**Visit note: servo motor for packaging and printing lines**

The customer runs packaging and printing lines in several plants and pays for every repair itself. It wants a low-inertia industrial servo motor with a built-in multi-turn absolute encoder. With other buyers we plan 5,000 a year.

**Duty**
- 3 kW at 3000 rpm, 14.1 N m at stall, 34.4 N m peak.
- Rotor inertia at most 0.001 kg m², for short index cycles.
- 800 N radial load at the middle of the shaft end, for 20,000 hours.
- Air up to 40 °C. The motor is bolted to an aluminium plate about 300 mm square and 12 mm thick. Paper dust but no water: IP50.

**What it must fit**
- Flange FF130: pilot 110 j6, four M8 bolts on a 130 mm circle.
- Shaft end 24 j6 × 50 mm, with an 8 × 7 mm key and an M8 end thread.
- Existing drives on 230 V mains with a 325 V bus. They give 26 A continuously and 75 A briefly (crest values), read 1024 sine periods a turn, and take a normally closed overheating contact.
- Existing M23 power and feedback cables, which arrive from the front, the side or the rear. The outlets must turn to suit.
- Motors stand side by side at 140 mm centres. There is 310 mm behind the mounting face and 110 mm above the shaft's axis, with the outlets turned any way and no cables fitted.
- 14 kg at most, so that one fitter can change it.

**Repairs**
- Encoders and cable outlets fail first. The workshop must change them with rotor and bearings left in place.
- Some machines will get an oily gearbox later. It must be possible to add a shaft seal without changing another part.

**Cost and making**
We aim at 420 euros to make. Our works builds small electric motors and does its own casting, stamping, moulding and machining. The moulding machine injects at 150 MPa at most.

The designer's answer:

**A long, thin rotor**

At 3000 rpm, 3 kW is 9.5 N m. The harder cases are 14.1 N m at stall, which sets the heat, and 34.4 N m at the peak, which sets current and strength.

Torque grows with bore² × length, and inertia with bore⁴ × length. At equal torque, inertia therefore follows bore². I choose a 53 mm bore and a 170.5 mm stack. A 70 mm bore would multiply the inertia of core and magnets by 1.7, to about 0.0014 kg m², which is too much. A 45 mm bore would need a 237 mm stack and about 360 mm behind the face, where 310 is allowed.

The rotor has eight poles of N45SH magnets, 4 mm thick, on an octagonal core. Core 0.00048, magnets 0.00031 and the rest 0.0001 add up to about 0.0009 kg m². A glass band holds the magnets. At 3000 rpm each pulls outward with 0.0115 kg × 0.0235 m × 314² = 27 N, which puts only about 3 MPa into the 0.4 mm band. It runs 0.6 mm clear of the stator.

Twelve teeth and eight poles cog every 15°. Six magnet rows, each turned 2.5° from the last, spread one whole period.

**Turns between the drive's two limits**

Each tooth carries 17 turns, and four coils in series make a phase. With about 0.88 T at the bore when hot, I estimate 0.69 N m/A, so stall needs 14.1 / 0.69 = 20.4 A. Cold, at about 0.76 N m/A, full speed induces 0.76 × 314 / 1.5 = 159 V a phase, and the bus gives 325 / √3 = 188 V. At 3 kW the winding's own drop, which I put at 3 V in line and 30 V square to it, makes that √(162² + 30²) = 165 V. With 13 turns stall would take 27 A, beyond the drive's 26. With 20 turns the voltage would reach about 187 V and leave almost nothing for the winding's own drop.

The 1.7 mm wire has about 0.28 Ω a phase when hot, so stall loses 1.5 × 20.4² × 0.28 = 175 W. This sets the stack's length. A 152.5 mm stack would take 23 A and lose 200 W, and on a bright mounting plate the winding would reach about 145 °C, where its switches trip. With 175 W its 105 K above the air become 105 × 175 / 200 = 92 K, or 132 °C. Another 16 mm would still fit behind the motor, but would bring it to 0.00097 kg m² and 13.8 kg, with hardly anything left of either limit.

There is no fan, which would collect paper dust. The heat leaves through housing and flange.

**Getting thick wire into the slots**

Finished neighbouring coils come within 0.34 mm of each other, so no needle could wind them in place. Loose single teeth could be wound in the open, but then the bore is only as round as their assembly. I split the sheet into a star of teeth, joined at the bore by 0.5 mm bridges, and a yoke ring. Wound coils slide onto the teeth from outside, and the yoke then slides over the dovetails and is bonded. The bridges leak about 3% of the flux.

Both sheets are 0.5 mm M400-50A from progressive dies, phosphated for insulation. Each coil sits on a moulded PPS-GF40 former, and a PPSU film parts the two coils in a slot. The former's thinnest walls are 0.85 mm. I estimate 127 MPa to fill it, within the machine's 150. A ring-shaped board links all 24 coil ends, so no loose winding wires run from coil to coil.

**Housing and shields for 5,000 a year**

The housing is a sawn length of 6063-T6 extrusion. Its corners are hollowed to leave 10 mm round each M8 bolt's axis, and the wall round the bore is 5 mm at its thinnest. In iron it would weigh 3.3 kg more and take the motor to about 16 kg.

The flange and the rear shield are A380 die castings. Milling them from plate would suit a few hundred a year. At 5,000, a 50,000-euro die used for five years adds 2 euros a piece, so the cost aim decides for casting. The rear casting is bearing seat, encoder well and connector pad in one. A separate shield and cover would add a casting and a sealed joint. Spigots and bearing seats are turned in the same chucking, so they run true to each other.

The yoke is shrunk in, nominally 0.18 mm tight and at least 0.115 at the limits. At 120 °C aluminium outgrows steel by 100 K × 11·10⁻⁶ × 100 mm = 0.11 mm, so the loosest pair is barely tight there. Whether it still holds 34.4 N m isn't shown: its hot grip must be worked out, and the yoke made larger if that falls short.

Eight M4 screws join flange and housing at 60.5 mm radius. With about 2.5 kN each and friction of 0.15 they hold 180 N m, against the 34.4 N m peak.

**Shaft and bearings**

The 800 N act 25 mm in front of the mounting face. The bearings' middles lie 18 and 223.4 mm behind it, so the front one carries 800 × 248.4 / 205.4 = 967 N and the rear one 167 N. A 6206 with a 19.5 kN rating reaches (19,500 / 967)³ million turns, or 45,000 hours at 3000 rpm.

The front bearing is the fixed one, clamped by a steel plate. The rear 6204 slides against a wave spring, because housing and shaft differ by 205 mm × 80 K × 11·10⁻⁶ = 0.18 mm when warm. Fixing the rear one instead would put that movement into the customer's coupling.

The shaft is C45. In the 23.5 mm relief at the mounting face the radial load bends it with 20 N m, which gives 16 MPa. Peak torque adds 14 MPa of shear. Tripled for the notches, the two make under 90 MPa together, against some 250 MPa for C45 in alternating bending. At peak torque the key's side in the hub carries about 33 MPa.

Ahead of the bearing the flange has an empty seat for a 30 × 47 × 7 seal. Until one is fitted, the bearing's own lips keep dust out.

**Outlets and encoder behind one lid**

Two bought M23 elbows stand on top, 38 mm apart, and each turns half a turn outward. On the sides they would break the 140 mm spacing. Three 2.5 mm² leads run from a plug on the winding board to the power elbow, and an earth lead runs from a screw in the casting. Eight thin leads link encoder and feedback elbow. Three 145 °C switches in series, one on a coil of each phase, use the same elbow.

The encoder is a bought optical unit, held on the shaft's stub by one M4 screw. A spring plate stops its body from turning and gives sideways, so the encoder's bearings don't carry shaft load.

**Assembly and repair**

The wound, varnished stator drops into the housing at 200 °C. The rotor, with both bearings and the flange, goes in from the front. The rear casting follows, with the board's sockets passing through its windows, so no lead is in the way. Connectors, encoder, gasket and lid come next, then the key and the labels.

For repair, four lid screws open the well. Encoder and connectors then unplug and unscrew with the rotor in place. A new encoder needs its offset set again, with direct current in two phases. A burnt winding means a new housing with its stator, which is the price of the shrink fit and the varnish.

**Check against the brief**

- **3 kW at 3000 rpm, 14.1 N m at stall:** current and voltage fit the drive on paper. Temperature is to be tested. At stall I expect about 115 °C in the winding on a black plate and 132 °C on a bright one, which the customer's may be. The switches trip at 145 °C.
- **34.4 N m peak:** to be tested. I estimate 42 N m at 66 A, within the drive's 75. Near 3000 rpm the bus may not have the voltage for the peak, so the test must also show up to which speed it is there.
- **Inertia:** met, about 0.0009 kg m².
- **800 N for 20,000 hours:** met for bearing fatigue. Grease life at 105 to 115 °C is to be tested.
- **Room:** met. With the elbows at their worst angle the motor reaches 294 mm behind the face and 62 mm to each side. It stands 98.5 mm above the axis.
- **Mass:** met, 12.9 kg.
- **IP50:** to be tested. All joints have seals, and the screw holes that lead inward are blind.
- **Flange, shaft end, encoder signal, overheating contact:** met, with a 110 mm pilot, 10 mm holes on 130 mm, a 24 × 50 mm end with key and M8 thread, 1024 periods and normally closed switches.
- **Cables:** open. The outlets are M23 with 9 and 17 poles. The customer must tell us its plugs' pin layout and how its drives read the absolute position.
- **Bench repair:** met.
- **Later seal:** not met yet. The seat is there, but the lip would run at 4.7 m/s on soft C45 and wear it. The shaft must be hardened there, to about 55 HRC.
- **Turning outlets:** met for cables from the front or the rear, missed for two from the same side. Each outlet turns only to its own side, so if both cables come from one side, one of them needs a loop. Can the customer live with that loop?
- **Moulding pressure:** to be tested.
- **420 euros:** not costed. Cast shields, an extruded housing, coils wound in the open and plain DC01 steel in the rotor serve it.

The weak spots are heat and what follows from it. The housing can pass 100 °C, so it carries warning labels. Where a hand can reach it, the machine also needs a perforated guard. The motor's manual must demand one, and the heat test is run with one in place. The encoder lives in a casting nearly as hot, so its maker's limit must be compared with the heat test, and the stator's fit has little in reserve.

I won't release the model that follows until it has passed the heat test on a bright plate, the question of the cable loop is settled, the cost is worked out and the other open points are closed.

design.py (build123d, millimetres) builds the pieces and their assembly, and ends with product, the parts list, where each made piece names the folder of its shop programs. Its other words: bodies: what moves as one, the first standing still; joins: how the copies of a body hold; joints: a tree, each at 0 in the pose drawn; holds_by: the pair that keeps a setting, or hand, or load; flexible: thin and springy; stops: copies that meet at the end of a range; cables: drawn only; order: each copy with the way it comes from, and how far; show: about six seconds of the product at work; stands: false if it is held, hung or bolted down; mounted: what a wall, door or bench holds; in_place: wound, tied or threaded where it sits; yearly: how many are made in a year; spec: the ratings, loads, sizes and flows of such a product; drives: what moves each axis; tools: tool points with their payload; tolerances: datums, sizes and fits that matter, by piece. Part 1 of 2:

FILE: design.py
"""Low-inertia servo motor: 130 mm IEC frame, 3 kW at 3000 rpm, multi-turn encoder, two swivelling M23 elbows.

Pieces on the motor's axis are built along z, with y up and the shaft's end toward -z. Sizes named ..._X are
measured along that axis from the mounting face."""
from functools import cache
from math import cos, radians, sin, tan

from build123d import *


# Mounting face: IEC 60072 flange FF130, pilot 110 j6, four holes for M8
SQUARE = 113.7
HALF = SQUARE / 2
BOLT_CIRCLE, BOLT_HOLE = 130, 10
PILOT_D, PILOT_H = 110, 2.7

# Die castings
STOCK = 0.5  # on every machined face
DRAFT_OUT, DRAFT_IN, CAST_R = 1.5, 3, 0.5
SPIGOT_PLAY, SPIGOT_L, SPIGOT_BORE = 0.03, 6, 92
SEAL_CORD, FRONT_SEAL_BORE, REAR_SEAL_BORE = 1.5, 96.5, 97.5
GROOVE_DEPTH, GROOVE_W, GROOVE_AT = 1.2, 2.15, 2  # depth from the housing's seat
LEAD_IN = 0.5

# Screws and dowels; screws without a toothed washer are set with thread locker
M3_CLEAR, M4_CLEAR = 3.4, 4.5
TAP_DRILL = {3: 2.5, 4: 3.3, 8: 6.8}
PITCH = {3: 0.5, 4: 0.7, 8: 1.25}
DRILL_POINT = 140
TIE_FAR, TIE_NEAR = 52, 31
TIE_L, TIE_THREAD, TIE_DRILL = 12, 10.5, 13.5
DOWEL_D, DOWEL_L, DOWEL_SIDE, DOWEL_UP = 3, 8, 14, 52.8
M3_THREAD, M3_DRILL, SUNK_HEAD_D = 7.5, 9, 6.72  # blind holes for M3, and the head of ISO 10642
DOWEL_IN, DOWEL_SLIP, DOWEL_DEPTH = 5, 3.2, 4

# Flange
FLANGE_T, FLANGE_R, FLANGE_CHAMFER = 12.2, 4, 0.5
NOTCH_DEPTH, NOTCH_R, NOTCH_FOOT = 7.5, 4.5, 19
PILOT_BORE, FACE_X, WEB_X = 103, 1, 5  # inside the pilot the face lies behind the shaft's shoulder, clear of any hub
MOAT_BORE, MOAT_FLOOR, POCKET_D = 91, 8.5, 85  # ring cored inside the pilot, pocket behind the web
EAR_CORE, EAR_CORE_D, EAR_CORE_FLOOR = (43, 33.3), 3.6, 3.5
SHAFT_SEAL_D, SHAFT_SEAL_W, SEAL_STOP_D = 47, 7, 43  # seat and stop for a DIN 3760 seal 30 x 47 x 7, which is an option; the opened circlip passes the stop
FLANGE_HUB_D, HUB_SHORT = 69, 0.2  # the hub ends short of the bearing, so that the retainer clamps it
RING_LAND_D, RING_RELIEF = 56, 0.5  # flange and retainer touch the outer ring only
RIBS, RIB_T, RIB_TOP = 4, 3, 12
RETAINER_CIRCLE, RETAINER_BOSS_D, RETAINER_SCREW_L, RETAINER_THREAD, RETAINER_DRILL = 71, 7.5, 10, 8.5, 10
RETAINER_D, RETAINER_T = 82, 3  # its countersunk screws centre it and take 0.8 N m, which clamps the bearing with 4 kN

# Housing
HOUSING_L = 220.6
FLAT, CHANNEL_R, TOP_R, EDGE_R = 36, 10, 2.5, 0.6
FLUTE = [(HALF, 12.5), (53.5, 20.5), (53.5, 22), (HALF, 25.5)]
HOUSING_BORE, FRONT_BORE, EXTRUDED_BORE = 100, 99, 98  # the step between the two bores stops the stator
MOUTH_CHAMFER, MOUTH_ANGLE = 1, 30  # lets the O-rings in

# Rear casting; outlines are the right half, as corners (x, y, radius)
REAR_X = FLANGE_T + HOUSING_L
PLATE_T, REAR_L = 3.5, 35.2
PAD_STOCK = 1.3  # at the parting
REAR_FRONT = [(35.8, HALF + PAD_STOCK - 0.1, 1), (35.8, 41.2, 1), (49.3, 26.3, 2), (56.7, 24.8, 1), (56.7, -35.8, 1), (41.2, -35.8, 1), (26.3, -49.3, 2), (24.8, -56.7, 1)]
REAR_BACK = [(35, HALF + 0.3, 1), (35, 40.8, 1), (48.3, 25.4, 2), (53.3, 21.5, 1), (53.3, -34.3, 1), (40.5, -34.8, 1), (25.4, -48.3, 2), (23.5, -55.3, 1)]
CREASES, CREASE_W, CREASE_DEPTH, CREASE_L = (14.5, -19.5), 4, 0.8, 30
WELL = [(6.3, 52.5, 2), (7.8, 48.9, 1), (10.4, 48.9, 1), (12, 51, 2),  # a rib keeps the inner connector screws' holes blind
        (25, 51, 2), (25, 41.5, 3), (30.5, 40.5, 1.5), (49.3, 19.8, 3), (49.3, -23, 2), (41.5, -23, 3), (41.5, -29, 1.5), (21, -50.5, 3)]
WELL_DRAFT = 1.7
LOBE_CORES, LOBE_CORE_D, LOBE_CORE_TOP = [(30.8, 45), (47.3, -28.5)], 3.5, 24  # they lie outside the seals, and keep a wall to the well and to every hole
SCREW_CORE_D, SCREW_CORE_DEPTH = 2.2, 4  # a cored lead for the drill at each lid and connector screw
REAR_HUB_D, HUB_DRAFT, SHAFT_WAY_D = 53, 2, 24
CREEP_RING_BORE = 46.5  # an O-ring in the hub keeps the sliding ring from creeping when the hub is hot, and the wave spring from falling out
TAPE_W, TAPE_T, TAPE_AT = 15, 0.2, 1  # insulates the hub from the winding board
WINDOW_PLAY, WINDOW_R = 1.5, 2  # round the stator's two sockets
POST_D, ENCODER_POST_H, EARTH_POST_H, EARTH_AT = 8, 16.5, 22, (38.5, -10)
SPOT_FACE_D = 10
LEAD_HOLE_D, LEAD_HOLE_DEPTH, PAD_THREAD, PAD_DRILL = 18, 9, 5.8, 6.6

# Lid
LID = [(34.2, 54.5, 4), (34.2, 41, 4), (52.4, 21, 5), (52.4, -33.3, 4), (41.5, -33.5, 4), (22, -53.6, 4)]
GASKET = [(26.6, 54.5, 1), (26.6, 43.8, 2.5), (34.2, 43.8, 0.5), (34.2, 41, 2), (52.4, 21, 5), (52.4, -25.6, 1), (44.4, -25.6, 2.5), (44.4, -33.5, 0.5), (41.5, -33.5, 2), (22, -53.6, 4)]
GASKET_WINDOW = [(23.5, 51, 2), (23.5, 40, 3), (30.8, 40, 1.5), (49.2, 19.7, 3), (49.2, -22.5, 2), (40.5, -22.5, 3), (40.5, -29.7, 1.5), (20.5, -50.3, 3)]
LID_T, GASKET_T = 1.5, 1.5
LID_STOP_D, LID_STOP_H = 5.5, 1  # the screws draw the lid onto four spot-faced stops, which squeeze the foam by a third
LID_WASHER = (3.2, 6, 0.4)  # DIN 6797 A: its teeth cut through the paint and earth the lid through each screw
LID_SCREWS, LID_SCREW_L = [(29.5, 46.7), (47.3, -28.5)], 8

# Bearings: bore, outside, width, outside of the inner ring
FRONT_BEARING, FRONT_BEARING_X = (30, 62, 16, 40.3), 10  # 6206-2RS, fixed
REAR_BEARING, REAR_BEARING_X = (20, 47, 14, 28.6), 216.4  # 6204-2RS, sliding
SEAT_PLAY, JOURNAL_GRIP = 0.02, 0.01
JOURNAL_LIMITS = (-0.008, 0.001)  # k5 on the bearings' bores
FRONT_CLIP, REAR_CLIP = (28.6, 1.6, 1.5), (19, 1.3, 1.2)  # DIN 471: the groove's diameter and width, the clip's thickness
SPRING_D, SPRING_BORE, SPRING_T, SPRING_WAVES = 46.6, 40.1, 0.5, 4
SPRING_PRELOAD = 0.2  # drawn so far into what it presses; free, it is 1.4 higher than its room

# Stator: a star of 12 teeth, which takes its wound formers from outside, and a yoke ring that closes the slots; both are bonded to height
TEETH, STACK_X = 12, 40
STATOR_SHEET, STATOR_SHEETS = 0.5, 341
STATOR_D, STATOR_BORE = HOUSING_BORE + 0.18, 53  # shrink fit in an H7 bore
STATOR_LIMITS = (-0.03, 0.07)  # the smallest yoke stays tight in a hot housing
KEYING_R, KEYING_PLAY, KEYING_IN = 48.85, 0.2, 6  # a dowel in the housing guides the yoke's notch as the stator goes in; it carries no torque
TOOTH_W, SHOE_BACK, SHOE_W = 7.9, 27.6, 10
BRIDGE_T, BRIDGE_L = 0.5, 2.8  # the bridges close the slots toward the rotor; they saturate, and cost 3% of the flux
SLOT_FLOOR, FLOOR_W, SHEET_R = 45, 20, 0.3
DOVETAIL_W, DOVETAIL_H, DOVETAIL_ANGLE, DOVETAIL_PLAY = 5, 1.3, 20, 0.05  # filled with epoxy
# From wire to iron, the former's cheeks leave 3 of creepage and 2.4 of air at least
FORMER_WALL, FORMER_PLAY, FORMER_END_PLAY, FORMER_DRAFT, MOULD_R = 0.85, 0.05, 0.3, 0.5, 0.3
FORMER_W, FORMER_OVER, FORMER_R, CHEEK_H = 10, 2.3, 2, 10
RIM_W, RIM_H, TAB_W, TAB_OVER = 12, 14.5, 2.9, 2.5  # the outer cheek carries the board, and its tab meets the board before the wires do
SEPARATOR_T, SEPARATOR_CORNER = 0.25, 1
WIRE_D, COPPER_D = 1.8, 1.7  # over the enamel and bare
WIRE_PITCH, LAYER_PITCH, FIRST_TURN, LAYERS = 1.84, 1.6, 29.37, (8, 7, 2)  # 17 turns a tooth, each layer in the grooves of the last
CROSSOVERS = (1.6, 3.6, 5.4)  # at the rear the layers cross: so far the step to the second, the second and the third lie over the first
BOARD_D, BOARD_BORE, BOARD_T, COIL_HOLE, LEAD_OVER, TAB_PLAY = 90.6, 56, 2.4, 2.1, 1.2, 0.2
SWITCH_D, SWITCH_H, SWITCH_R, SWITCH_TEETH, SWITCH_HOLE = 9.5, 4.6, 38.5, (4, 5, 6), 4  # one on a coil of each phase
# Sockets on the board: the tooth that each stands over, its radius, its depth and width
PHASE_SOCKET, SWITCH_SOCKET = (1, 35.3, 7, 18), (3, 36.5, 6, 8)
SOCKET_H, SOCKET_WALL, PLUG_IN, PLUG_OUT, PIN_PITCH, PIN_D = 13, 0.8, 7, 4, 5.7, 1.9

# Rotor: 8 poles in 6 rows, each turned a sixth of the cogging period from the last
POLES, ROWS, SKEW = 8, 6, 2.5
ROW_POLES = (0, 3, 7, 2, 6, 1)  # each row's pack is turned by so many poles as well, so that the empty notches balance the key
ROTOR_SHEET, ROW_SHEETS = 1.5, 19  # strip to minus tolerance; each row's pack is bonded to its height, within 0.1, on a keyed mandrel
CORE_FLATS, CORE_SEAT_D, CORE_GRIP = 43, 28, 0.06
CORE_KEY, CORE_KEY_L, CORE_KEYWAY_DEPTH, CORE_KEY_PLAY = 4, 162, 2.5, 0.1  # the bore has a notch for each row, which sets its skew on this key
NIB_H, CORE_HOLE_D, CORE_HOLE_CIRCLE = 1.2, 3, 35.5
MAGNET_W, MAGNET_L, MAGNET_D, BAND_T = 15.4, 28, 51, 0.4
RING_D, RING_T, RING_GRIP = 50, 4, 0.08  # the balance rings stay tight on a hot rotor

# Shaft: IEC 60072 end 24 j6 x 50 with its shoulder in the mounting face, DIN 6885 keyway, DIN 332 hole M8
SHAFT_D, SHAFT_OUT, SHAFT_CHAMFER = 24, 50, 0.8
KEY_W, KEY_H, KEY_L, KEY_X, KEYWAY_DEPTH, KEYWAY_L = 8, 7, 32, -48.5, 4, 40
KEYWAY_W = KEY_W - 0.03  # P9
END_THREAD, END_DRILL = 19, 24
COLLAR_D, SHOULDER_D, RELIEF_W, RELIEF_DEPTH = 36, 26, 2, 0.25
JOURNAL_LEAD, SHOULDER_LEAD = 1, 1.5  # cones that lead seal, bearing and core on
STUB_D, STUB_X, STUB_END_X, STUB_THREAD, STUB_DRILL = 9.98, 233.5, 245, 11.5, 14.5

# Encoder
ENCODER_D, ENCODER_L, ENCODER_GAP, ENCODER_HUB_D, ENCODER_BORE = 50, 25, 2, 14, 10
ENCODER_SCREW_X, ENCODER_SCREW_L, ENCODER_HEAD_BORE = 255, 20, 8
TETHER_UP, TETHER_CIRCLE, TETHER_ANGLE, TETHER_SCREW_L = 6.5, 66, 150, 6
TETHER_T, TETHER_W, TETHER_BORE, TETHER_GAP, TETHER_PAD = 0.3, 9, 36, 0.8, 4  # two pairs of legs, crosswise, give sideways at under 100 N/mm
PLUG_W, PLUG_T, PLUG_R, PLUG_L, PLUG_ANGLE = 12, 4, 23, 8, 112
LUG_T, LUG_L, LUG_BARREL_D, EARTH_SCREW_L, EARTH_WASHER = 0.8, 16, 4.6, 8, (4.3, 8, 0.5)

# Connectors: M23 x 1 quick-lock receptacles on 26 square flanges
CONNECTOR_X, CONNECTOR_Y = 251, 19
BASE_W, BASE_T, BASE_H, BASE_HOLES, BASE_SCREW_L = 26, 5, 13.5, 19.8, 10
BASE_SEAL_BORE, NECK_D, NECK_Z, NECK_BORE = 19, 19, 6, 15.6
NOSE_Z, ELBOW_D, BARREL_D, ELBOW_FRONT, ELBOW_TAIL, ELBOW_TOP = 27.5, 26.4, 25, 23.5, 14.8, 41.6
NOSE_D, NOSE_L, NOSE_BORE, NOSE_THREAD_AT, FEEDBACK_THREAD, POWER_THREAD = 23, 18, 19.6, 4.5, 12, 8
NOSE_PITCH, HOOD_T = 1, 0.6
HOOD_SEAM = [(-13, 0), (-13, 16.5), (-9, 18.5), (5, 31.5), (9, 31.5), (ELBOW_TAIL, 37.5)]
HOOD_LATCH = [(-19, 26.4), (1, 26.4), (1, 27.2), (-5, 27.2), (-6.2, 31.5), (-11.2, 31.5), (-12.4, 27.2), (-19, 27.2)]
HOOD_DIMPLES, DIMPLE_D = (-19, 10), 4.5
INSERT_L, POWER_PIN_D, POWER_PIN_L, SIGNAL_PIN_D, SIGNAL_PIN_L = 9, 2, 18, 1, 14
POWER_WIRE, SIGNAL_WIRE, SWITCH_WIRE, LEAD_BEND = 3, 1.1, 1.5, 9.8  # 2.5 mm2, 0.25 mm2, and 0.25 mm2 with double insulation

LABEL_L, LABEL_W, LABEL_R, LABEL_T = 36, 19, 2.5, 0.1
NEAR_LABEL, FAR_LABEL = (192, 2.7), (169, -2)
RATING_L, RATING_W = 60, 40  # on the lid

STACK_L = STATOR_SHEETS * STATOR_SHEET
STACK_END_X = STACK_X + STACK_L
BOARD_X = STACK_END_X + RIM_H
ROW_L = ROW_SHEETS * ROTOR_SHEET
CORE_X = STACK_X + (STACK_L - ROWS * ROW_L) / 2
CORE_END_X = CORE_X + ROWS * ROW_L
SEAT_END_X = CORE_END_X + RING_T - LEAD_IN
CORE_KEY_X = (CORE_X + CORE_END_X - CORE_KEY_L) / 2
RETAINER_X = FRONT_BEARING_X + FRONT_BEARING[2]
SEAL_STOP_X = FACE_X + SHAFT_SEAL_W
SPRING_X = REAR_BEARING_X + REAR_BEARING[2]
CREEP_RING_X = REAR_BEARING_X + REAR_BEARING[2] / 2
TETHER_X = REAR_X + TETHER_UP
TETHER_LEG = ENCODER_POST_H - TETHER_UP
LID_X = REAR_X + REAR_L + LID_STOP_H
SOCKET_X = BOARD_X + BOARD_T
KEYING_X = STACK_END_X - KEYING_IN
HUB_END = RETAINER_X - HUB_SHORT
TOOTH_ANGLE, SLOT_ANGLE = 360 / TEETH, 180 / TEETH
FORMER_BACK = SLOT_FLOOR - FORMER_PLAY
ROW_TURNS = [180 / POLES + 360 / POLES * poles + (row - (ROWS - 1) / 2) * SKEW for row, poles in enumerate(ROW_POLES)]
UP = (Align.CENTER, Align.CENTER, Align.MIN)
DOWN = (Align.CENTER, Align.CENTER, Align.MAX)


def polar(r, angle):
    return r * cos(radians(angle)), r * sin(radians(angle))


def turned(x, y, angle):
    c, s = polar(1, angle)
    return x * c - y * s, x * s + y * c


def both_sides(half):
    return [*half, *((-x, *rest) for x, *rest in reversed(half))]


def both_flanks(half):
    return [*((x, -y, *rest) for x, y, *rest in half), *reversed(half)]


def swung(corners, angle):
    return [(*turned(x, y, angle), r) for x, y, r in corners]


def lean(height, angle):
    return height * tan(radians(angle))


FRONT_TIES = [turned(TIE_FAR, side * TIE_NEAR, 90 * k) for k in range(4) for side in (1, -1)]
REAR_TIES = both_sides([(TIE_FAR, TIE_NEAR), (TIE_NEAR, -TIE_FAR)])
FRONT_DOWEL, REAR_DOWEL = (-DOWEL_SIDE, DOWEL_UP), (DOWEL_SIDE, DOWEL_UP)
BOLTS = [polar(BOLT_CIRCLE / 2, 45 + 90 * k) for k in range(4)]
RETAINER_SCREWS = [polar(RETAINER_CIRCLE / 2, 45 + 90 * k) for k in range(4)]
TETHER_SCREWS = [polar(TETHER_CIRCLE / 2, TETHER_ANGLE + 180 * k) for k in range(2)]
BASE_SCREWS = [(i * BASE_HOLES / 2, j * BASE_HOLES / 2) for i in (-1, 1) for j in (-1, 1)]
LEAD_HOLES = [(side * CONNECTOR_Y, CONNECTOR_X - REAR_X) for side in (-1, 1)]
PAD_SCREWS = [(x + i, z + j) for x, z in LEAD_HOLES for i, j in BASE_SCREWS]
PHASE_PINS = [(0, k * PIN_PITCH) for k in (-1, 0, 1)]
PHASE_PADS = [turned(PHASE_SOCKET[1], y, PHASE_SOCKET[0] * TOOTH_ANGLE) for x, y in PHASE_PINS]
SWITCH_HOLE_AT = polar(SWITCH_SOCKET[1], SWITCH_SOCKET[0] * TOOTH_ANGLE)
CORE_HOLES = [polar(CORE_HOLE_CIRCLE / 2, 360 / POLES * k) for k in range(POLES)]
POWER_PINS = [polar(4.8, 45 + 90 * k) for k in range(4)]
SPARE_PINS = [(0, 0), *(polar(6.5, 90 * k) for k in range(4))]
SIGNAL_PINS = [*(polar(6.3, 360 / 11 * k) for k in range(11)), *(polar(3.2, 72 * k) for k in range(5)), (0, 0)]


def rounded(corners, z=0):
    """A face at height z through corners (x, y, radius)."""
    bends = []
    for k, (x, y, r) in enumerate(corners):
        here = Vector(x, y, z)
        back, ahead = ((Vector(*corners[j % len(corners)][:2], z) - here).normalized() for j in (k - 1, k + 1))
        half = radians(back.get_angle(ahead)) / 2
        bends.append((here + back * (r / tan(half)), here + (back + ahead).normalized() * (r / sin(half) - r), here + ahead * (r / tan(half)), r))
    edges = []
    for (start, middle, end, r), following in zip(bends, bends[1:] + bends[:1]):
        if r:
            edges.append(Edge.make_three_point_arc(start, middle, end))
        edges.append(Edge.make_line(end, following[0]))
    face = Face(Wire(edges))
    return face if face.normal_at().Z > 0 else -face


def section(points):
    """Half a section through the z axis, from points (r, z), to be revolved."""
    return Face(Wire.make_polygon([(r, 0, z) for r, z in points]))


def drilled(d, depth, point=DRILL_POINT):
    """The section of a blind hole that runs down from z = 0."""
    return section([(0, 0), (d / 2, 0), (d / 2, -depth), (0, -depth - lean(d / 2, 90 - point / 2))])


def tapped(d, thread, drill):
    """A tapped blind hole that runs down from z = 0."""
    with BuildPart(mode=Mode.PRIVATE) as hole:
        revolve(drilled(TAP_DRILL[d], drill), Axis.Z)
        Cylinder(d / 2, thread, align=DOWN)
    return hole.part


def blind(d, depth):
    with BuildPart(mode=Mode.PRIVATE) as hole:
        revolve(drilled(d, depth), Axis.Z)
    return hole.part


def post(d, foot, top, draft=DRAFT_IN):
    """A drafted boss from height foot to height top, where it is d across."""
    return Solid.revolve(section([(0, foot), (d / 2 + lean(abs(top - foot), draft), foot), (d / 2, top), (0, top)]), 360, Axis.Z)


def inside_corners(part):
    """The sharp edges at which two faces close in on each other."""
    faces = {}
    for face in part.faces():
        for edge in face.edges():
            faces.setdefault(edge, []).append(face.normal_at(edge @ 0.5))
    return ShapeList(edge for edge, (one, *other) in faces.items() if other and one.dot(other[0]) < 0.9 and part.is_inside(edge @ 0.5 + (one - other[0]) * 0.05))


def spigot_profile(seat, face, way):
    """The turned spigot with its O-ring groove, as points (r, z) from the joint face outward."""
    r, root = (seat - SPIGOT_PLAY) / 2, seat / 2 - GROOVE_DEPTH
    points = [(r, 0), (r, GROOVE_AT), (root, GROOVE_AT), (root, GROOVE_AT + GROOVE_W), (r, GROOVE_AT + GROOVE_W), (r, SPIGOT_L - LEAD_IN), (r - LEAD_IN, SPIGOT_L)]
    return [(r, face + way * z) for r, z in points]


def cast_spigot(seat, face, way):
    """The spigot as cast, standing on the plane z = face."""
    long = SPIGOT_L + STOCK
    r, bore = seat / 2 + STOCK, SPIGOT_BORE / 2
    return section([(bore - lean(long, DRAFT_IN), face), (r + lean(long, DRAFT_IN), face), (r, face + way * long), (bore, face + way * long)])


# ---------------------------------------------------------------- flange, housing, rear casting

@cache
def flange_casting():
    back = FLANGE_T + STOCK
    bore, seal, stop = (d / 2 - STOCK for d in (FRONT_BEARING[1], SHAFT_SEAL_D, SEAL_STOP_D))
    front, end = -PILOT_H - STOCK, HUB_END + STOCK
    with BuildPart() as casting:
        with BuildSketch(Plane.XY.offset(back)):
            RectangleRounded(SQUARE, SQUARE, FLANGE_R)
        extrude(amount=back + STOCK, dir=(0, 0, -1), taper=DRAFT_OUT)
        revolve(section([(PILOT_BORE / 2 - 0.5, 0), (PILOT_D / 2 + STOCK + 0.2, 0), (PILOT_D / 2 + STOCK, front), (PILOT_BORE / 2, front)]), Axis.Z)
        revolve(cast_spigot(FRONT_BORE, FLANGE_T, 1), Axis.Z)
        # the front face is sunk inside the pilot, and cored deeper along it
        revolve(section([(0, front), (PILOT_BORE / 2, front), (PILOT_BORE / 2 - 0.7, MOAT_FLOOR), (MOAT_BORE / 2 + 0.5, MOAT_FLOOR), (MOAT_BORE / 2, FACE_X), (0, FACE_X)]), Axis.Z, mode=Mode.SUBTRACT)
        # pocket, hub, ribs and screw bosses
        revolve(section([(0, WEB_X), (POCKET_D / 2 - 0.5, WEB_X), (POCKET_D / 2, back), (0, back)]), Axis.Z, mode=Mode.SUBTRACT)
        add(post(FLANGE_HUB_D, WEB_X, end))
        with Locations(RETAINER_SCREWS):
            add(post(RETAINER_BOSS_D, WEB_X, end))
        with BuildSketch(Plane.XY.offset(WEB_X)):
            with PolarLocations((FLANGE_HUB_D + POCKET_D) / 4, RIBS):
                Rectangle((POCKET_D - FLANGE_HUB_D) / 2 + 3, RIB_T + 1)
        extrude(amount=RIB_TOP - WEB_X, taper=DRAFT_IN)
        # cored bores and holes
        with Locations(RETAINER_SCREWS):
            add(post(LOBE_CORE_D, FACE_X, FRONT_BEARING_X), mode=Mode.SUBTRACT)
        revolve(section([(0, FACE_X), (seal, FACE_X), (seal - 0.4, SEAL_STOP_X - STOCK), (stop, SEAL_STOP_X - STOCK), (stop - 0.2, FRONT_BEARING_X + STOCK),
                         (bore - 0.4, FRONT_BEARING_X + STOCK), (bore + 0.3, end), (0, end)]), Axis.Z, mode=Mode.SUBTRACT)
        with Locations(BOLTS):
            add(post(BOLT_HOLE - 1.8, -STOCK, back, 2.5), mode=Mode.SUBTRACT)
        with Locations([turned(EAR_CORE[0], side * EAR_CORE[1], 90 * k) for k in range(4) for side in (1, -1)]):
            add(post(EAR_CORE_D, back, EAR_CORE_FLOOR), mode=Mode.SUBTRACT)
        # notches for the heads of the housing screws
        for side in (1, -1):
            reach = TIE_NEAR + NOTCH_R
            notch = [(HALF + 2, side * reach, 0), (TIE_FAR - 2 * NOTCH_R, side * reach, NOTCH_R - 0.3), (HALF + 2, side * (NOTCH_FOOT - 2), 0)]
            for k in range(4):
                extrude(rounded([(*turned(x, y, 90 * k), r) for x, y, r in notch], NOTCH_DEPTH), NOTCH_DEPTH + STOCK, dir=(0, 0, -1), taper=-DRAFT_OUT, mode=Mode.SUBTRACT)
        fillet(inside_corners(casting.part), CAST_R)
    return casting.part


def make_flange():
    far, seat, seal = BOLT_CIRCLE, (FRONT_BEARING[1] + SEAT_PLAY) / 2, SHAFT_SEAL_D / 2
    spigot_end, over = FLANGE_T + SPIGOT_L, HUB_END + 2
    with BuildPart() as flange:
        add(flange_casting())
        # mounting face and pilot
        revolve(section([(far, 0), (PILOT_D / 2, 0), (PILOT_D / 2, LEAD_IN - PILOT_H), (PILOT_D / 2 - LEAD_IN, -PILOT_H), (0, -PILOT_H), (0, -2 * PILOT_H), (far, -2 * PILOT_H)]), Axis.Z, mode=Mode.SUBTRACT)
        # joint face, spigot and the hub's end
        step = SPIGOT_BORE / 2 - 2
        revolve(section([(far, FLANGE_T), *spigot_profile(FRONT_BORE, FLANGE_T, 1), (step, spigot_end), (step, HUB_END), (0, HUB_END), (0, over), (far, over)]), Axis.Z, mode=Mode.SUBTRACT)
        # seal seat with its stop, and bearing seat
        stop, land, relief = SEAL_STOP_D / 2, RING_LAND_D / 2, FRONT_BEARING_X - RING_RELIEF
        revolve(section([(0, FACE_X), (seal + LEAD_IN, FACE_X), (seal, FACE_X + LEAD_IN), (seal, SEAL_STOP_X), (stop, SEAL_STOP_X), (stop, relief), (land, relief), (land, FRONT_BEARING_X),
                         (seat, FRONT_BEARING_X), (seat, HUB_END - LEAD_IN), (seat + LEAD_IN, HUB_END), (0, HUB_END)]), Axis.Z, mode=Mode.SUBTRACT)
        # the joint face's edge is broken all round, which marks the seam
        with BuildSketch(Plane.XY.offset(FLANGE_T - 2 * FLANGE_CHAMFER), mode=Mode.PRIVATE) as edge:
            RectangleRounded(SQUARE + 2 * FLANGE_CHAMFER, SQUARE + 2 * FLANGE_CHAMFER, FLANGE_R + FLANGE_CHAMFER)
        foot = edge.sketch.face()
        add(extrude(foot, 2 * FLANGE_CHAMFER, mode=Mode.PRIVATE) - extrude(foot, 2 * FLANGE_CHAMFER, taper=45, mode=Mode.PRIVATE), mode=Mode.SUBTRACT)
        with Locations([(x, y, FLANGE_T) for x, y in BOLTS]):
            CounterSinkHole(BOLT_HOLE / 2, BOLT_HOLE / 2 + FLANGE_CHAMFER, counter_sink_angle=90)
        with Locations(FRONT_TIES):
            Hole(M4_CLEAR / 2)
        with Locations([(x, y, HUB_END) for x, y in RETAINER_SCREWS]):
            add(tapped(3, RETAINER_THREAD, RETAINER_DRILL), mode=Mode.SUBTRACT)
        with Locations((*FRONT_DOWEL, FLANGE_T)):
            add(blind(DOWEL_SLIP, DOWEL_DEPTH), mode=Mode.SUBTRACT)
    return flange.part


def housing_outline(fluted=True, top=HALF):
    side = [(FLAT, FLAT, CHANNEL_R), (HALF, FLAT, EDGE_R), *((x, y, EDGE_R) for x, y in reversed(FLUTE) if fluted)]
    return both_sides([(FLAT, top, TOP_R), *side, *((x, -y, r) for x, y, r in reversed(side)), (FLAT, -HALF, TOP_R)])


def make_housing():
    front, r, flare = FRONT_BORE / 2, HOUSING_BORE / 2, lean(MOUTH_CHAMFER, MOUTH_ANGLE)
    shoulder = STACK_X - FLANGE_T
    with BuildPart() as housing:
        extrude(rounded(housing_outline()), HOUSING_L)
        # spigot seat, the shoulder that stops the stator, and the stator's seat
        revolve(section([(0, 0), (front + flare, 0), (front, MOUTH_CHAMFER), (front, shoulder), (r, shoulder),
                         (r, HOUSING_L - MOUTH_CHAMFER), (r + flare, HOUSING_L), (0, HOUSING_L)]), Axis.Z, mode=Mode.SUBTRACT)
        for z, flip, ties, dowel in ((0, 180, FRONT_TIES, FRONT_DOWEL), (HOUSING_L, 0, REAR_TIES, REAR_DOWEL)):
            with Locations([Pos(x, y, z) * Rot(flip, 0, 0) for x, y in ties]):
                add(tapped(4, TIE_THREAD, TIE_DRILL), mode=Mode.SUBTRACT)
            with Locations(Pos(*dowel, z) * Rot(flip, 0, 0)):
                add(blind(DOWEL_D, DOWEL_IN + 1), mode=Mode.SUBTRACT)
        with Locations(Pos(0, -HALF, KEYING_X - FLANGE_T) * Rot(-90, 0, 0)):
            Cylinder(DOWEL_D / 2, DOWEL_L, align=UP, mode=Mode.SUBTRACT)
    return housing.part


def over_tooth(tooth, r):
    return Rot(0, 0, tooth * TOOTH_ANGLE) * Pos(r, 0)


def pad_cores():
    """The slide's pins, which core the ways for the leads and the connector screws' holes."""
    way = post(LEAD_HOLE_D - 4 * STOCK, PAD_STOCK, STOCK - LEAD_HOLE_DEPTH)
    lead = post(SCREW_CORE_D, PAD_STOCK, -SCREW_CORE_DEPTH, DRAFT_OUT)
    return [Pos(x, HALF, z) * Rot(-90, 0, 0) * pin for pin, places in ((way, LEAD_HOLES), (lead, PAD_SCREWS)) for x, z in places]


@cache
def rear_casting():
    back, tip = REAR_L, REAR_BEARING_X - REAR_X - STOCK
    bore = REAR_BEARING[1] / 2 - STOCK
    plate = housing_outline(fluted=False, top=HALF + PAD_STOCK)
    shrunk = 1 - lean(PLATE_T + STOCK, DRAFT_OUT) / FLAT
    with BuildPart() as casting:
        loft([rounded([(x * shrunk, y * shrunk, r) for x, y, r in plate], -STOCK), rounded(plate, PLATE_T)], ruled=True)
        loft([rounded(both_sides(REAR_FRONT), PLATE_T), rounded(both_sides(REAR_BACK), back)], ruled=True)
        for side in (1, -1):
            # the housing's flutes run out across the plate
            deep = HALF - FLUTE[1][0]
            for up in (1, -1):
                ramp = Vector(side * deep, 0, PLATE_T + STOCK - 0.1)
                extrude(rounded([(side * x, up * y, 0) for x, y in FLUTE], -STOCK), ramp.length, dir=ramp, mode=Mode.SUBTRACT)
            # two creases fade along each side
            wall = REAR_FRONT[3][0]
            fade = Vector(side * (CREASE_DEPTH - (wall - REAR_BACK[3][0]) * CREASE_L / (back - PLATE_T)), 0, CREASE_L)
            for y in CREASES:
                vee = [(wall - CREASE_DEPTH, y), (wall + CREASE_DEPTH, y + CREASE_W), (wall + CREASE_DEPTH, y - CREASE_W)]
                extrude(rounded([(side * u, v, 0) for u, v in vee], PLATE_T), fade.length + 2, dir=fade, mode=Mode.SUBTRACT)
        # encoder well with its bosses
        extrude(rounded(both_sides(WELL), back), back - PLATE_T, dir=(0, 0, -1), taper=WELL_DRAFT, mode=Mode.SUBTRACT)
        with Locations(both_sides(LOBE_CORES)):
            add(post(LOBE_CORE_D, -STOCK, LOBE_CORE_TOP), mode=Mode.SUBTRACT)
        with Locations(both_sides(LID_SCREWS)):
            add(post(LID_STOP_D, back, back + LID_STOP_H + STOCK))
            add(post(SCREW_CORE_D, back + LID_STOP_H + STOCK, back - SCREW_CORE_DEPTH, DRAFT_OUT), mode=Mode.SUBTRACT)
        add(pad_cores(), mode=Mode.SUBTRACT)
        with Locations(TETHER_SCREWS):
            add(post(POST_D, PLATE_T, ENCODER_POST_H + STOCK, DRAFT_OUT))
        with Locations(EARTH_AT):
            add(post(POST_D, PLATE_T, EARTH_POST_H + STOCK, DRAFT_OUT))
        # spigot, bearing hub and the windows for the sockets
        revolve(cast_spigot(HOUSING_BORE, 0, -1), Axis.Z)
        add(post(REAR_HUB_D, 0, tip, HUB_DRAFT))
        for z in (-STOCK, PLATE_T):
            fillet(casting.faces().sort_by_distance((0, -(REAR_HUB_D + SPIGOT_BORE) / 4, z))[0].edges(), CAST_R)
        revolve(section([(0, tip), (bore + 0.3, tip), (bore - 0.4, -STOCK), (SHAFT_WAY_D / 2 + 0.4, -STOCK), (SHAFT_WAY_D / 2, PLATE_T), (0, PLATE_T)]), Axis.Z, mode=Mode.SUBTRACT)
        with BuildSketch(Plane.XY.offset(-STOCK)):
            for tooth, r, deep, wide in (PHASE_SOCKET, SWITCH_SOCKET):
                with Locations(over_tooth(tooth, r)):
                    RectangleRounded(deep + 2 * WINDOW_PLAY, wide + 2 * WINDOW_PLAY, WINDOW_R)
        extrude(amount=PLATE_T + STOCK, taper=DRAFT_IN, mode=Mode.SUBTRACT)
    return casting.part


def make_rear_casting():
    far, seat, tip = BOLT_CIRCLE, (REAR_BEARING[1] + SEAT_PLAY) / 2, REAR_BEARING_X - REAR_X
    step = SPIGOT_BORE / 2 - 2
    with BuildPart() as rear:
        add(rear_casting())
        # joint face, spigot and bearing seat
        revolve(section([(far, 0), *spigot_profile(HOUSING_BORE, 0, -1), (step, -SPIGOT_L), (step, tip), (seat + LEAD_IN, tip), (seat, tip + LEAD_IN), (seat, 0), (0, 0), (0, tip - 2), (far, tip - 2)]), Axis.Z, mode=Mode.SUBTRACT)
        groove = CREEP_RING_X - REAR_X
        with Locations((0, 0, groove)):
            Cylinder(seat + GROOVE_DEPTH, GROOVE_W, mode=Mode.SUBTRACT)
        # the tops of the bosses and stops, and the connector pad
        posts, stops = [(x, y, ENCODER_POST_H) for x, y in TETHER_SCREWS], [(x, y, REAR_L + LID_STOP_H) for x, y in both_sides(LID_SCREWS)]
        with Locations([*posts, *stops, (*EARTH_AT, EARTH_POST_H)]):
            Cylinder(SPOT_FACE_D / 2, 2, align=UP, mode=Mode.SUBTRACT)
        with Locations((0, HALF, 0)):
            Box(far, 4, far, align=(Align.CENTER, Align.MIN, Align.CENTER), mode=Mode.SUBTRACT)
        with Locations(REAR_TIES):
            Cylinder(M4_CLEAR / 2, PLATE_T, align=UP, mode=Mode.SUBTRACT)
        with Locations(Pos(*REAR_DOWEL) * Rot(180, 0, 0)):
            add(blind(DOWEL_SLIP, DOWEL_DEPTH), mode=Mode.SUBTRACT)
        with Locations(posts + stops):
            add(tapped(3, M3_THREAD, M3_DRILL), mode=Mode.SUBTRACT)
        with Locations((*EARTH_AT, EARTH_POST_H)):
            add(tapped(4, TIE_THREAD, TIE_DRILL), mode=Mode.SUBTRACT)
        with Locations([Pos(x, HALF, z) * Rot(-90, 0, 0) for x, z in LEAD_HOLES]):
            Cylinder(LEAD_HOLE_D / 2, LEAD_HOLE_DEPTH, align=DOWN, mode=Mode.SUBTRACT)
        with Locations([Pos(x, HALF, z) * Rot(-90, 0, 0) for x, z in PAD_SCREWS]):
            add(tapped(3, PAD_THREAD, PAD_DRILL), mode=Mode.SUBTRACT)
    return rear.part


def make_lid():
    with BuildPart() as lid:
        extrude(rounded(both_sides(LID)), LID_T)
        with Locations(both_sides(LID_SCREWS)):
            Hole(M3_CLEAR / 2)
    return lid.part


def make_gasket():
    with BuildPart() as gasket:
        extrude(rounded(both_sides(GASKET)), GASKET_T)
        extrude(rounded(both_sides(GASKET_WINDOW)), GASKET_T, mode=Mode.SUBTRACT)
    return gasket.part


def make_retainer():
    with BuildPart() as retainer:
        with BuildSketch():
            Circle(RETAINER_D / 2)
            Circle(RING_LAND_D / 2, mode=Mode.SUBTRACT)
        extrude(amount=RETAINER_T)
        with Locations([(x, y, RETAINER_T) for x, y in RETAINER_SCREWS]):
            CounterSinkHole(M3_CLEAR / 2, SUNK_HEAD_D / 2, counter_sink_angle=90)
    return retainer.part


def make_label(length=LABEL_L, width=LABEL_W):
    with BuildPart() as label:
        with BuildSketch():
            RectangleRounded(length, width, LABEL_R)
        extrude(amount=LABEL_T)
    return label.part


def make_rating_label():
    return make_label(RATING_L, RATING_W)


# ---------------------------------------------------------------- stator

def dovetail(play):
    """One flank of a tooth's end, or with play of its seat in the yoke, from the root outward."""
    heights = (play - DOVETAIL_PLAY, DOVETAIL_H + play)
    return [(SLOT_FLOOR + h, DOVETAIL_W / 2 + lean(h, DOVETAIL_ANGLE) + play / cos(radians(DOVETAIL_ANGLE)), SHEET_R) for h in heights]


def star_outline():
    bridge = turned(STATOR_BORE / 2 + BRIDGE_T, -BRIDGE_L / 2, SLOT_ANGLE)
    half = [(*bridge, SHEET_R), (SHOE_BACK, SHOE_W / 2, SHEET_R), (SHOE_BACK, TOOTH_W / 2, FORMER_PLAY * 4), (SLOT_FLOOR - DOVETAIL_PLAY, TOOTH_W / 2, SHEET_R), *dovetail(0)]
    return [corner for k in range(TEETH) for corner in swung(both_flanks(half), k * TOOTH_ANGLE)]


def yoke_window():
    half = [(SLOT_FLOOR, FLOOR_W / 2, SHEET_R), *dovetail(DOVETAIL_PLAY)]
    return [corner for k in range(TEETH) for corner in swung(both_flanks(half), k * TOOTH_ANGLE)]


def keying_notch():
    """The punch for the notch behind the lowest tooth, which reaches past the rim."""
    half = (DOWEL_D + KEYING_PLAY) / 2
    return both_sides([(half, KEYING_PLAY - KEYING_R, 0.3), (half, -STATOR_D / 2 - 0.5, 0)])


def make_stator_lamination():
    with BuildPart() as lamination:
        extrude(rounded(star_outline()), STATOR_SHEET)
        Hole(STATOR_BORE / 2)
    return lamination.part


def make_yoke_lamination():
    with BuildPart() as lamination:
        with BuildSketch():
            Circle(STATOR_D / 2)
            add([rounded(yoke_window()), rounded(keying_notch())], mode=Mode.SUBTRACT)
        extrude(amount=STATOR_SHEET)
    return lamination.part


def former_window():
    """The room for the tooth, which widens toward the shoe."""
    with BuildPart(mode=Mode.PRIVATE) as window:
        for x in (SHOE_BACK, FORMER_BACK):
            draft = lean(FORMER_BACK - x, FORMER_DRAFT)
            with BuildSketch(Plane.YZ.offset(x)):
                with Locations((0, STACK_L / 2)):
                    Rectangle(TOOTH_W + 2 * (FORMER_PLAY + draft), STACK_L + 2 * (FORMER_END_PLAY + draft))
        loft(ruled=True)
    return window.part


def cheek(x, way, half, top):
    """A flange of the former with its outer face at x, drafted from its middle to its edges; top: its rear end as points (y, height), from the edge inward."""
    tip, root = x + way * FORMER_WALL, x + way * (FORMER_WALL + lean(half, FORMER_DRAFT))
    side = [(half, FORMER_R - CHEEK_H), (half - FORMER_R, -CHEEK_H), (0, -CHEEK_H)]
    side = [(y, lean(y, FORMER_DRAFT) + z) for y, z in reversed(side)] + [(y, STACK_L + z - lean(y, FORMER_DRAFT)) for y, z in top]
    with BuildPart(mode=Mode.PRIVATE) as flange:
        extrude(rounded([(x, -half, 0), (tip, -half, 0), (root, 0, 0), (tip, half, 0), (x, half, 0)], -2 * RIM_H), STACK_L + 4 * RIM_H)
        with BuildSketch(Plane.YZ):
            Polygon(*side, *((-y, z) for y, z in side[-2:0:-1]), align=None)
        extrude(amount=STATOR_D, mode=Mode.INTERSECT)
    return flange.part


@cache
def make_former():
    """Sheathes one tooth, which lies along +x: a sleeve between two cheeks."""
    inner = lean(SHOE_BACK, SLOT_ANGLE) - SEPARATOR_T / 2 - FORMER_PLAY
    outer, tab = FLOOR_W / 2 - 4 * FORMER_PLAY, RIM_H + BOARD_T + TAB_OVER
    with BuildPart() as former:
        with BuildSketch(Plane.YZ.offset(SHOE_BACK)):
            with Locations((0, STACK_L / 2)):
                RectangleRounded(FORMER_W, STACK_L + 2 * FORMER_OVER, FORMER_R)
        extrude(amount=FORMER_BACK - SHOE_BACK)
        add(cheek(SHOE_BACK, 1, inner, [(inner, CHEEK_H - FORMER_R), (inner - FORMER_R, CHEEK_H), (0, CHEEK_H)]))
        add(cheek(FORMER_BACK, -1, outer, [(outer, CHEEK_H), (RIM_W / 2, RIM_H), (TAB_W / 2, RIM_H), (TAB_W / 2, tab - 1), (TAB_W / 4, tab), (0, tab)]))
        fillet(inside_corners(former.part).filter_by_position(Axis.Z, -CHEEK_H, STACK_L + CHEEK_H), MOULD_R)
        add(former_window(), mode=Mode.SUBTRACT)
    return former.part


SEPARATOR_R, SEPARATOR_L = STATOR_BORE / 2 + BRIDGE_T, STACK_L + 2 * CHEEK_H
SEPARATOR_W = turned(SLOT_FLOOR, FLOOR_W / 2, -SLOT_ANGLE)[0] - SEPARATOR_R - 4 * FORMER_PLAY


def make_separator():
    """Stands between the two coils of a slot, which belong to different phases."""
    with BuildPart() as separator:
        with BuildSketch():
            RectangleRounded(SEPARATOR_L, SEPARATOR_W, SEPARATOR_CORNER)
        extrude(amount=SEPARATOR_T)
    return separator.part


def coil_legs():
    """Where the wire passes through the slots, turn by turn, as (along the tooth, across it)."""
    across = [FORMER_W / 2 + WIRE_D / 2 + layer * LAYER_PITCH for layer in range(len(LAYERS))]
    rising = [(FIRST_TURN + k * WIRE_PITCH, across[0]) for k in range(LAYERS[0])]
    falling = [(rising[-1][0] + (0.5 - k) * WIRE_PITCH, across[1]) for k in range(LAYERS[1])]
    last = [(rising[k - LAYERS[2] - 1][0], across[2]) for k in range(LAYERS[2])]
    return [(x, side * y) for x, y in rising + falling + last for side in (1, -1)]


def coil_heads():
    """Each pass over an end of the former, front and rear in turn, as (height of the wire's middle, radius of its two bends)."""
    first, legs = FORMER_OVER + WIRE_D / 2, coil_legs()
    rear = [0] * (LAYERS[0] - 1) + [CROSSOVERS[0]] + [CROSSOVERS[1]] * (LAYERS[1] - 1) + [CROSSOVERS[2]] * LAYERS[2]
    layers = [abs(y) - legs[0][1] for x, y in legs[:-1]]
    return [(STACK_L + first + rear[k // 2] if k % 2 else -first - out, FORMER_R + WIRE_D / 2 + out) for k, out in enumerate(layers)]


COIL_TOP = STACK_L + RIM_H + BOARD_T + LEAD_OVER
COIL_CROWN_X = STACK_X + coil_heads()[-2][0] + WIRE_D / 2
COIL_STARTS, COIL_ENDS = ([turned(*coil_legs()[end], k * TOOTH_ANGLE) for k in range(TEETH)] for end in (0, -1))


def make_coil():
    legs = coil_legs()
    with BuildPart() as coil:
        with BuildLine() as wire:
            here = Vector(*legs[0], COIL_TOP)
            for leg, following, (z, r) in zip(legs, legs[1:], coil_heads()):
                start, end = Vector(*leg, z), Vector(*following, z)
                up, over = (start - here).normalized(), (end - start).normalized()
                Line(here, start - up * r)
                TangentArc(start - up * r, start + over * r, tangent=up)
                Line(start + over * r, end - over * r)
                here = end - up * r
                TangentArc(end - over * r, here, tangent=over)
            Line(here, (*legs[-1], COIL_TOP))
        with BuildSketch(Plane.XY.offset(COIL_TOP)):
            with Locations(legs[0]):
                Circle(WIRE_D / 2)
        sweep(path=wire.wire())
    return coil.part


def board_outline():
    """A disc with a notch for each former's tab."""
    floor, half = FORMER_BACK - FORMER_WALL - 1.5 * TAB_PLAY, TAB_W / 2 + TAB_PLAY
    with BuildSketch(mode=Mode.PRIVATE) as disc:
        Circle(BOARD_D / 2)
        add([rounded(swung(both_flanks([(BOARD_D, half, 0), (floor, half, 0.5)]), k * TOOTH_ANGLE)) for k in range(TEETH)], mode=Mode.SUBTRACT)
    return disc.sketch.face()


def make_winding_board():
    with BuildPart() as board:
        extrude(board_outline(), BOARD_T, dir=(0, 0, 1))
        Hole(BOARD_BORE / 2)
        with Locations(COIL_STARTS + COIL_ENDS + PHASE_PADS):
            Hole(COIL_HOLE / 2)
        with Locations(SWITCH_HOLE_AT):
            Hole(SWITCH_HOLE / 2)
    return board.part


def make_thermal_switch():
    """In its insulating cap."""
    with BuildPart() as switch:
        Cylinder(SWITCH_D / 2, SWITCH_H, align=UP)
        fillet(switch.edges().sort_by(Axis.Z)[-1], 0.8)
    return switch.part


def make_socket_plug(deep, wide, room=0):
    """A crimp plug with a key on one side, which stands on the floor of its socket's mouth."""
    with BuildPart(mode=Mode.PRIVATE) as plug:
        with BuildSketch():
            Rectangle(deep - 2 * SOCKET_WALL + room, wide - 2 * SOCKET_WALL + room)
            with Locations((deep / 2 - SOCKET_WALL, 0)):
                Rectangle(2 * SOCKET_WALL + room, 2 + room)
        extrude(amount=PLUG_IN + PLUG_OUT)
        chamfer(plug.faces().sort_by(Axis.Z)[0].edges(), 0.3)
    return plug.part


def make_socket(deep, wide, pins=()):
    """Stands on the board and reaches through the rear casting's plate."""
    with BuildPart() as socket:
        Box(deep, wide, SOCKET_H, align=UP)
        with Locations((0, 0, SOCKET_H - PLUG_IN)):
            add(make_socket_plug(deep, wide, 0.1), mode=Mode.SUBTRACT)
        for pin in pins:
            with Locations(pin):
                Cylinder(PIN_D / 2, BOARD_T + LEAD_OVER, align=DOWN)
    return socket.part

# ---------------------------------------------------------------- rotor

def shaft_profile():
    """Points (r, z) from the driving end to the encoder's stub."""
    end, front, rear = SHAFT_D / 2, (FRONT_BEARING[0] + JOURNAL_GRIP) / 2, (REAR_BEARING[0] + JOURNAL_GRIP) / 2
    collar, seat, shoulder, stub, c = COLLAR_D / 2, CORE_SEAT_D / 2, SHOULDER_D / 2, STUB_D / 2, LEAD_IN
    end_relief, front_relief, rear_relief = (d / 2 - RELIEF_DEPTH for d in (SHAFT_D, FRONT_BEARING[0], REAR_BEARING[0]))
    (front_clip, front_w, _), (rear_clip, rear_w, _) = FRONT_CLIP, REAR_CLIP
    return [
        (end - SHAFT_CHAMFER, -SHAFT_OUT), (end, SHAFT_CHAMFER - SHAFT_OUT), (end, -RELIEF_W), (end_relief, -RELIEF_W), (end_relief, 0), (front - c, 0), (front, JOURNAL_LEAD),
        (front, FRONT_BEARING_X - front_w), (front_clip / 2, FRONT_BEARING_X - front_w), (front_clip / 2, FRONT_BEARING_X), (front, FRONT_BEARING_X),
        (front, RETAINER_X - RELIEF_W), (front_relief, RETAINER_X - RELIEF_W), (front_relief, RETAINER_X), (collar - c, RETAINER_X), (collar, RETAINER_X + c),
        (collar, CORE_X - c), (collar - c, CORE_X), (seat, CORE_X), (seat, SEAT_END_X), (shoulder, SEAT_END_X + SHOULDER_LEAD), (shoulder, REAR_BEARING_X),
        (rear_relief, REAR_BEARING_X), (rear_relief, REAR_BEARING_X + RELIEF_W), (rear, REAR_BEARING_X + RELIEF_W),
        (rear, SPRING_X), (rear_clip / 2, SPRING_X), (rear_clip / 2, SPRING_X + rear_w), (rear, SPRING_X + rear_w),
        (rear, STUB_X - c), (rear - c, STUB_X), (stub, STUB_X), (stub, STUB_END_X - c), (stub - c, STUB_END_X)]


def centre_radius(thread):
    """Of the 60 degree countersink at a tapped end."""
    return 0.6 * thread + 0.2


def make_shaft():
    with BuildPart() as shaft:
        revolve(section([(0, -SHAFT_OUT), *shaft_profile(), (0, STUB_END_X)]), Axis.Z)
        with BuildSketch(Plane.XZ.offset(KEYWAY_DEPTH - SHAFT_D / 2)):
            with Locations((0, -SHAFT_OUT)):
                SlotOverall(2 * KEYWAY_L, KEYWAY_W, rotation=90)
        extrude(amount=-KEY_H, mode=Mode.SUBTRACT)
        # keyway for the core
        with BuildSketch(Plane.XZ.offset(CORE_KEYWAY_DEPTH - CORE_SEAT_D / 2)):
            with Locations((0, CORE_KEY_X + CORE_KEY_L / 2)):
                SlotCenterToCenter(CORE_KEY_L, CORE_KEY + SEAT_PLAY, rotation=90)
        extrude(amount=-CORE_KEY, mode=Mode.SUBTRACT)
        # tapped and countersunk ends, which also take the centres
        for end, d, thread, drill in ((Pos(0, 0, -SHAFT_OUT) * Rot(180, 0, 0), 8, END_THREAD, END_DRILL), (Pos(0, 0, STUB_END_X), 4, STUB_THREAD, STUB_DRILL)):
            with Locations(end):
                add(tapped(d, thread, drill), mode=Mode.SUBTRACT)
                Cone(0, centre_radius(d), lean(centre_radius(d), 60), align=DOWN, mode=Mode.SUBTRACT)
    return shaft.part


def make_key(width, height, length):
    with BuildPart() as key:
        Box(width, height, length, align=(Align.CENTER, Align.MIN, Align.MIN))
        chamfer(key.edges().filter_by(Axis.Z), 0.3)
    return key.part


def core_outline():
    """An octagon with a nib at each corner to place the magnets."""
    flat, edge = CORE_FLATS / 2, MAGNET_W / 2 + 0.15
    pole = [(flat + NIB_H, -edge, 0.5), (flat, -edge, 0.15), (flat, edge, 0.15), (flat + NIB_H, edge, 0.5)]
    return [(*turned(x, y, 360 / POLES * k), r) for k in range(POLES) for x, y, r in pole]


def core_notches():
    """The punches for the six notches, which reach into the bore; in each row another one lies on the key."""
    top = CORE_SEAT_D / 2 - CORE_KEYWAY_DEPTH + CORE_KEY + 2 * CORE_KEY_PLAY
    half = (CORE_KEY + CORE_KEY_PLAY) / 2
    return [swung(both_sides([(half, top - CORE_KEY, 0), (half, top, 0.4)]), -turn) for turn in ROW_TURNS]


def make_rotor_lamination():
    with BuildPart() as lamination:
        extrude(rounded(core_outline()), ROTOR_SHEET)
        Hole((CORE_SEAT_D - CORE_GRIP) / 2)
        extrude([rounded(notch) for notch in core_notches()], ROTOR_SHEET, mode=Mode.SUBTRACT)
        with Locations(CORE_HOLES):
            Hole(CORE_HOLE_D / 2)
    return lamination.part


def make_magnet():
    with BuildPart() as magnet:
        with BuildSketch():
            Circle(MAGNET_D / 2)
            with Locations((CORE_FLATS / 2, 0)):
                Rectangle(MAGNET_D, MAGNET_W, align=(Align.MIN, Align.CENTER), mode=Mode.INTERSECT)
        extrude(amount=MAGNET_L)
    return magnet.part


def make_band():
    with BuildPart() as band:
        with BuildSketch():
            Circle(MAGNET_D / 2 + BAND_T)
            Circle(MAGNET_D / 2, mode=Mode.SUBTRACT)
        extrude(amount=ROWS * ROW_L)
    return band.part


def make_balance_ring(seat=CORE_SEAT_D):
    with BuildPart() as ring:
        with BuildSketch():
            Circle(RING_D / 2)
            Circle((seat - RING_GRIP) / 2, mode=Mode.SUBTRACT)
        extrude(amount=RING_T)
        chamfer(ring.edges().filter_by(GeomType.CIRCLE), LEAD_IN)
    return ring.part


def make_front_balance_ring():
    """Goes onto the collar from the front, so that it doesn't pass the knurl."""
    return make_balance_ring(COLLAR_D)


# ---------------------------------------------------------------- bought parts

def ball_track(r, width, play):
    """Where the balls, which are drawn with the outer ring, run in the inner ring's groove."""
    half, middle = width / 6 - play, width / 2
    return section([(r + 0.5, middle - half), (r - 1 + play, middle - half), (r - 1 + play, middle + half), (r + 0.5, middle + half)])


def make_inner_ring(bore, outside, width, shoulder):
    with BuildPart() as ring:
        Cylinder(shoulder / 2, width, align=UP)
        Hole(bore / 2)
        revolve(ball_track(shoulder / 2, width, 0), Axis.Z, mode=Mode.SUBTRACT)
    return ring.part


def make_outer_ring(bore, outside, width, shoulder):
    with BuildPart() as ring:
        Cylinder(outside / 2, width, align=UP)
        chamfer(ring.edges().filter_by(GeomType.CIRCLE), 0.3)
        Hole(shoulder / 2 + 0.2)
        revolve(ball_track(shoulder / 2, width, 0.02), Axis.Z)
    return ring.part


def make_circlip(groove, width, thickness):
    with BuildPart() as clip:
        with BuildSketch():
            with Locations((0, -0.5)):
                Circle(groove / 2 + 2.4)
            with PolarLocations(groove / 2 + 2, 2, 78, 48):
                Circle(2.1)
                Circle(1, mode=Mode.SUBTRACT)
            Circle(groove / 2, mode=Mode.SUBTRACT)
            Rectangle(1.5, groove, align=(Align.CENTER, Align.MIN), mode=Mode.SUBTRACT)
        extrude(amount=thickness)
    return clip.part


def make_wave_spring():
    """A gapped wave washer at its working height."""
    rise = REAR_X - SPRING_X + SPRING_PRELOAD - SPRING_T
    with BuildPart() as spring:
        for angle in range(5, 356, 10):
            z = rise * (1 - cos(radians(SPRING_WAVES * angle))) / 2
            with BuildSketch(Plane.XZ.rotated((0, 0, angle))):
                with Locations((SPRING_BORE / 2, z)):
                    Rectangle((SPRING_D - SPRING_BORE) / 2, SPRING_T, align=Align.MIN)
        loft()
    return spring.part


def make_o_ring(bore):
    with BuildPart() as ring:
        Torus((bore + SEAL_CORD) / 2, SEAL_CORD / 2)
    return ring.part


def make_cap_screw(d, length):
    """ISO 4762."""
    head, key = {3: (5.5, 2.5), 4: (7, 3)}[d]
    with BuildPart() as screw:
        revolve(section([(0, -length), (0.38 * d, -length), (d / 2, 0.12 * d - length), (d / 2, 0), (head / 2, 0), (head / 2, 0.9 * d), (head / 2 - 0.1 * d, d), (0, d)]), Axis.Z)
        with BuildSketch(Plane.XY.offset(d)):
            RegularPolygon(key / 2, 6, major_radius=False)
        extrude(amount=-0.55 * d, mode=Mode.SUBTRACT)
    return screw.part


def make_button_screw(length):
    """ISO 7380 M3."""
    with BuildPart() as screw:
        with BuildSketch(Plane.XZ):
            with BuildLine():
                Polyline((1.2, 1.65), (0, 1.65), (0, -length), (1.15, -length), (1.5, 0.35 - length), (1.5, 0), (2.85, 0), (2.85, 0.25))
                RadiusArc((2.85, 0.25), (1.2, 1.65), -3.3)
            make_face()
        revolve(axis=Axis.Z)
        with BuildSketch(Plane.XY.offset(1.65)):
            RegularPolygon(1, 6, major_radius=False)
        extrude(amount=-1, mode=Mode.SUBTRACT)
    return screw.part


def make_sunk_screw(length):
    """ISO 10642 M3."""
    with BuildPart() as screw:
        revolve(section([(0, -length), (1.2, -length), (1.5, 0.3 - length), (1.5, 1.5 - SUNK_HEAD_D / 2), (SUNK_HEAD_D / 2, 0), (0, 0)]), Axis.Z)
        with BuildSketch():
            RegularPolygon(1, 6, major_radius=False)
        extrude(amount=-1.3, mode=Mode.SUBTRACT)
    return screw.part


def make_dowel():
    with BuildPart() as dowel:
        Cylinder(DOWEL_D / 2, DOWEL_L, align=UP)
        chamfer(dowel.edges().filter_by(GeomType.CIRCLE), 0.3)
    return dowel.part


def make_earth_lug():
    with BuildPart() as lug:
        with BuildSketch():
            Circle(4)
            Rectangle(4, LUG_L / 2 + 1, align=(Align.CENTER, Align.MIN))
            Circle(4.3 / 2, mode=Mode.SUBTRACT)
        extrude(amount=LUG_T)
        with Locations(Pos(0, LUG_L / 2, LUG_BARREL_D / 2) * Rot(-90, 0, 0)):
            Cylinder(LUG_BARREL_D / 2, LUG_L / 2, align=UP)
    return lug.part


def make_lock_washer(bore, outside, thickness):
    """DIN 6797 A, pressed flat."""
    with BuildPart() as washer:
        with BuildSketch():
            Circle(outside / 2)
            Circle(bore / 2, mode=Mode.SUBTRACT)
            with PolarLocations(outside / 2, 8):
                Rectangle((outside - bore) / 2, 0.15 * outside, mode=Mode.SUBTRACT)
        extrude(amount=thickness)
    return washer.part


def make_hub_tape():
    tip = REAR_BEARING_X - REAR_X - STOCK
    on_hub = [(REAR_HUB_D / 2 + lean(z - tip, HUB_DRAFT), z) for z in (-TAPE_AT, -TAPE_AT - TAPE_W)]
    with BuildPart() as tape:
        revolve(section([*on_hub, *((r + TAPE_T, z) for r, z in reversed(on_hub))]), Axis.Z)
    return tape.part
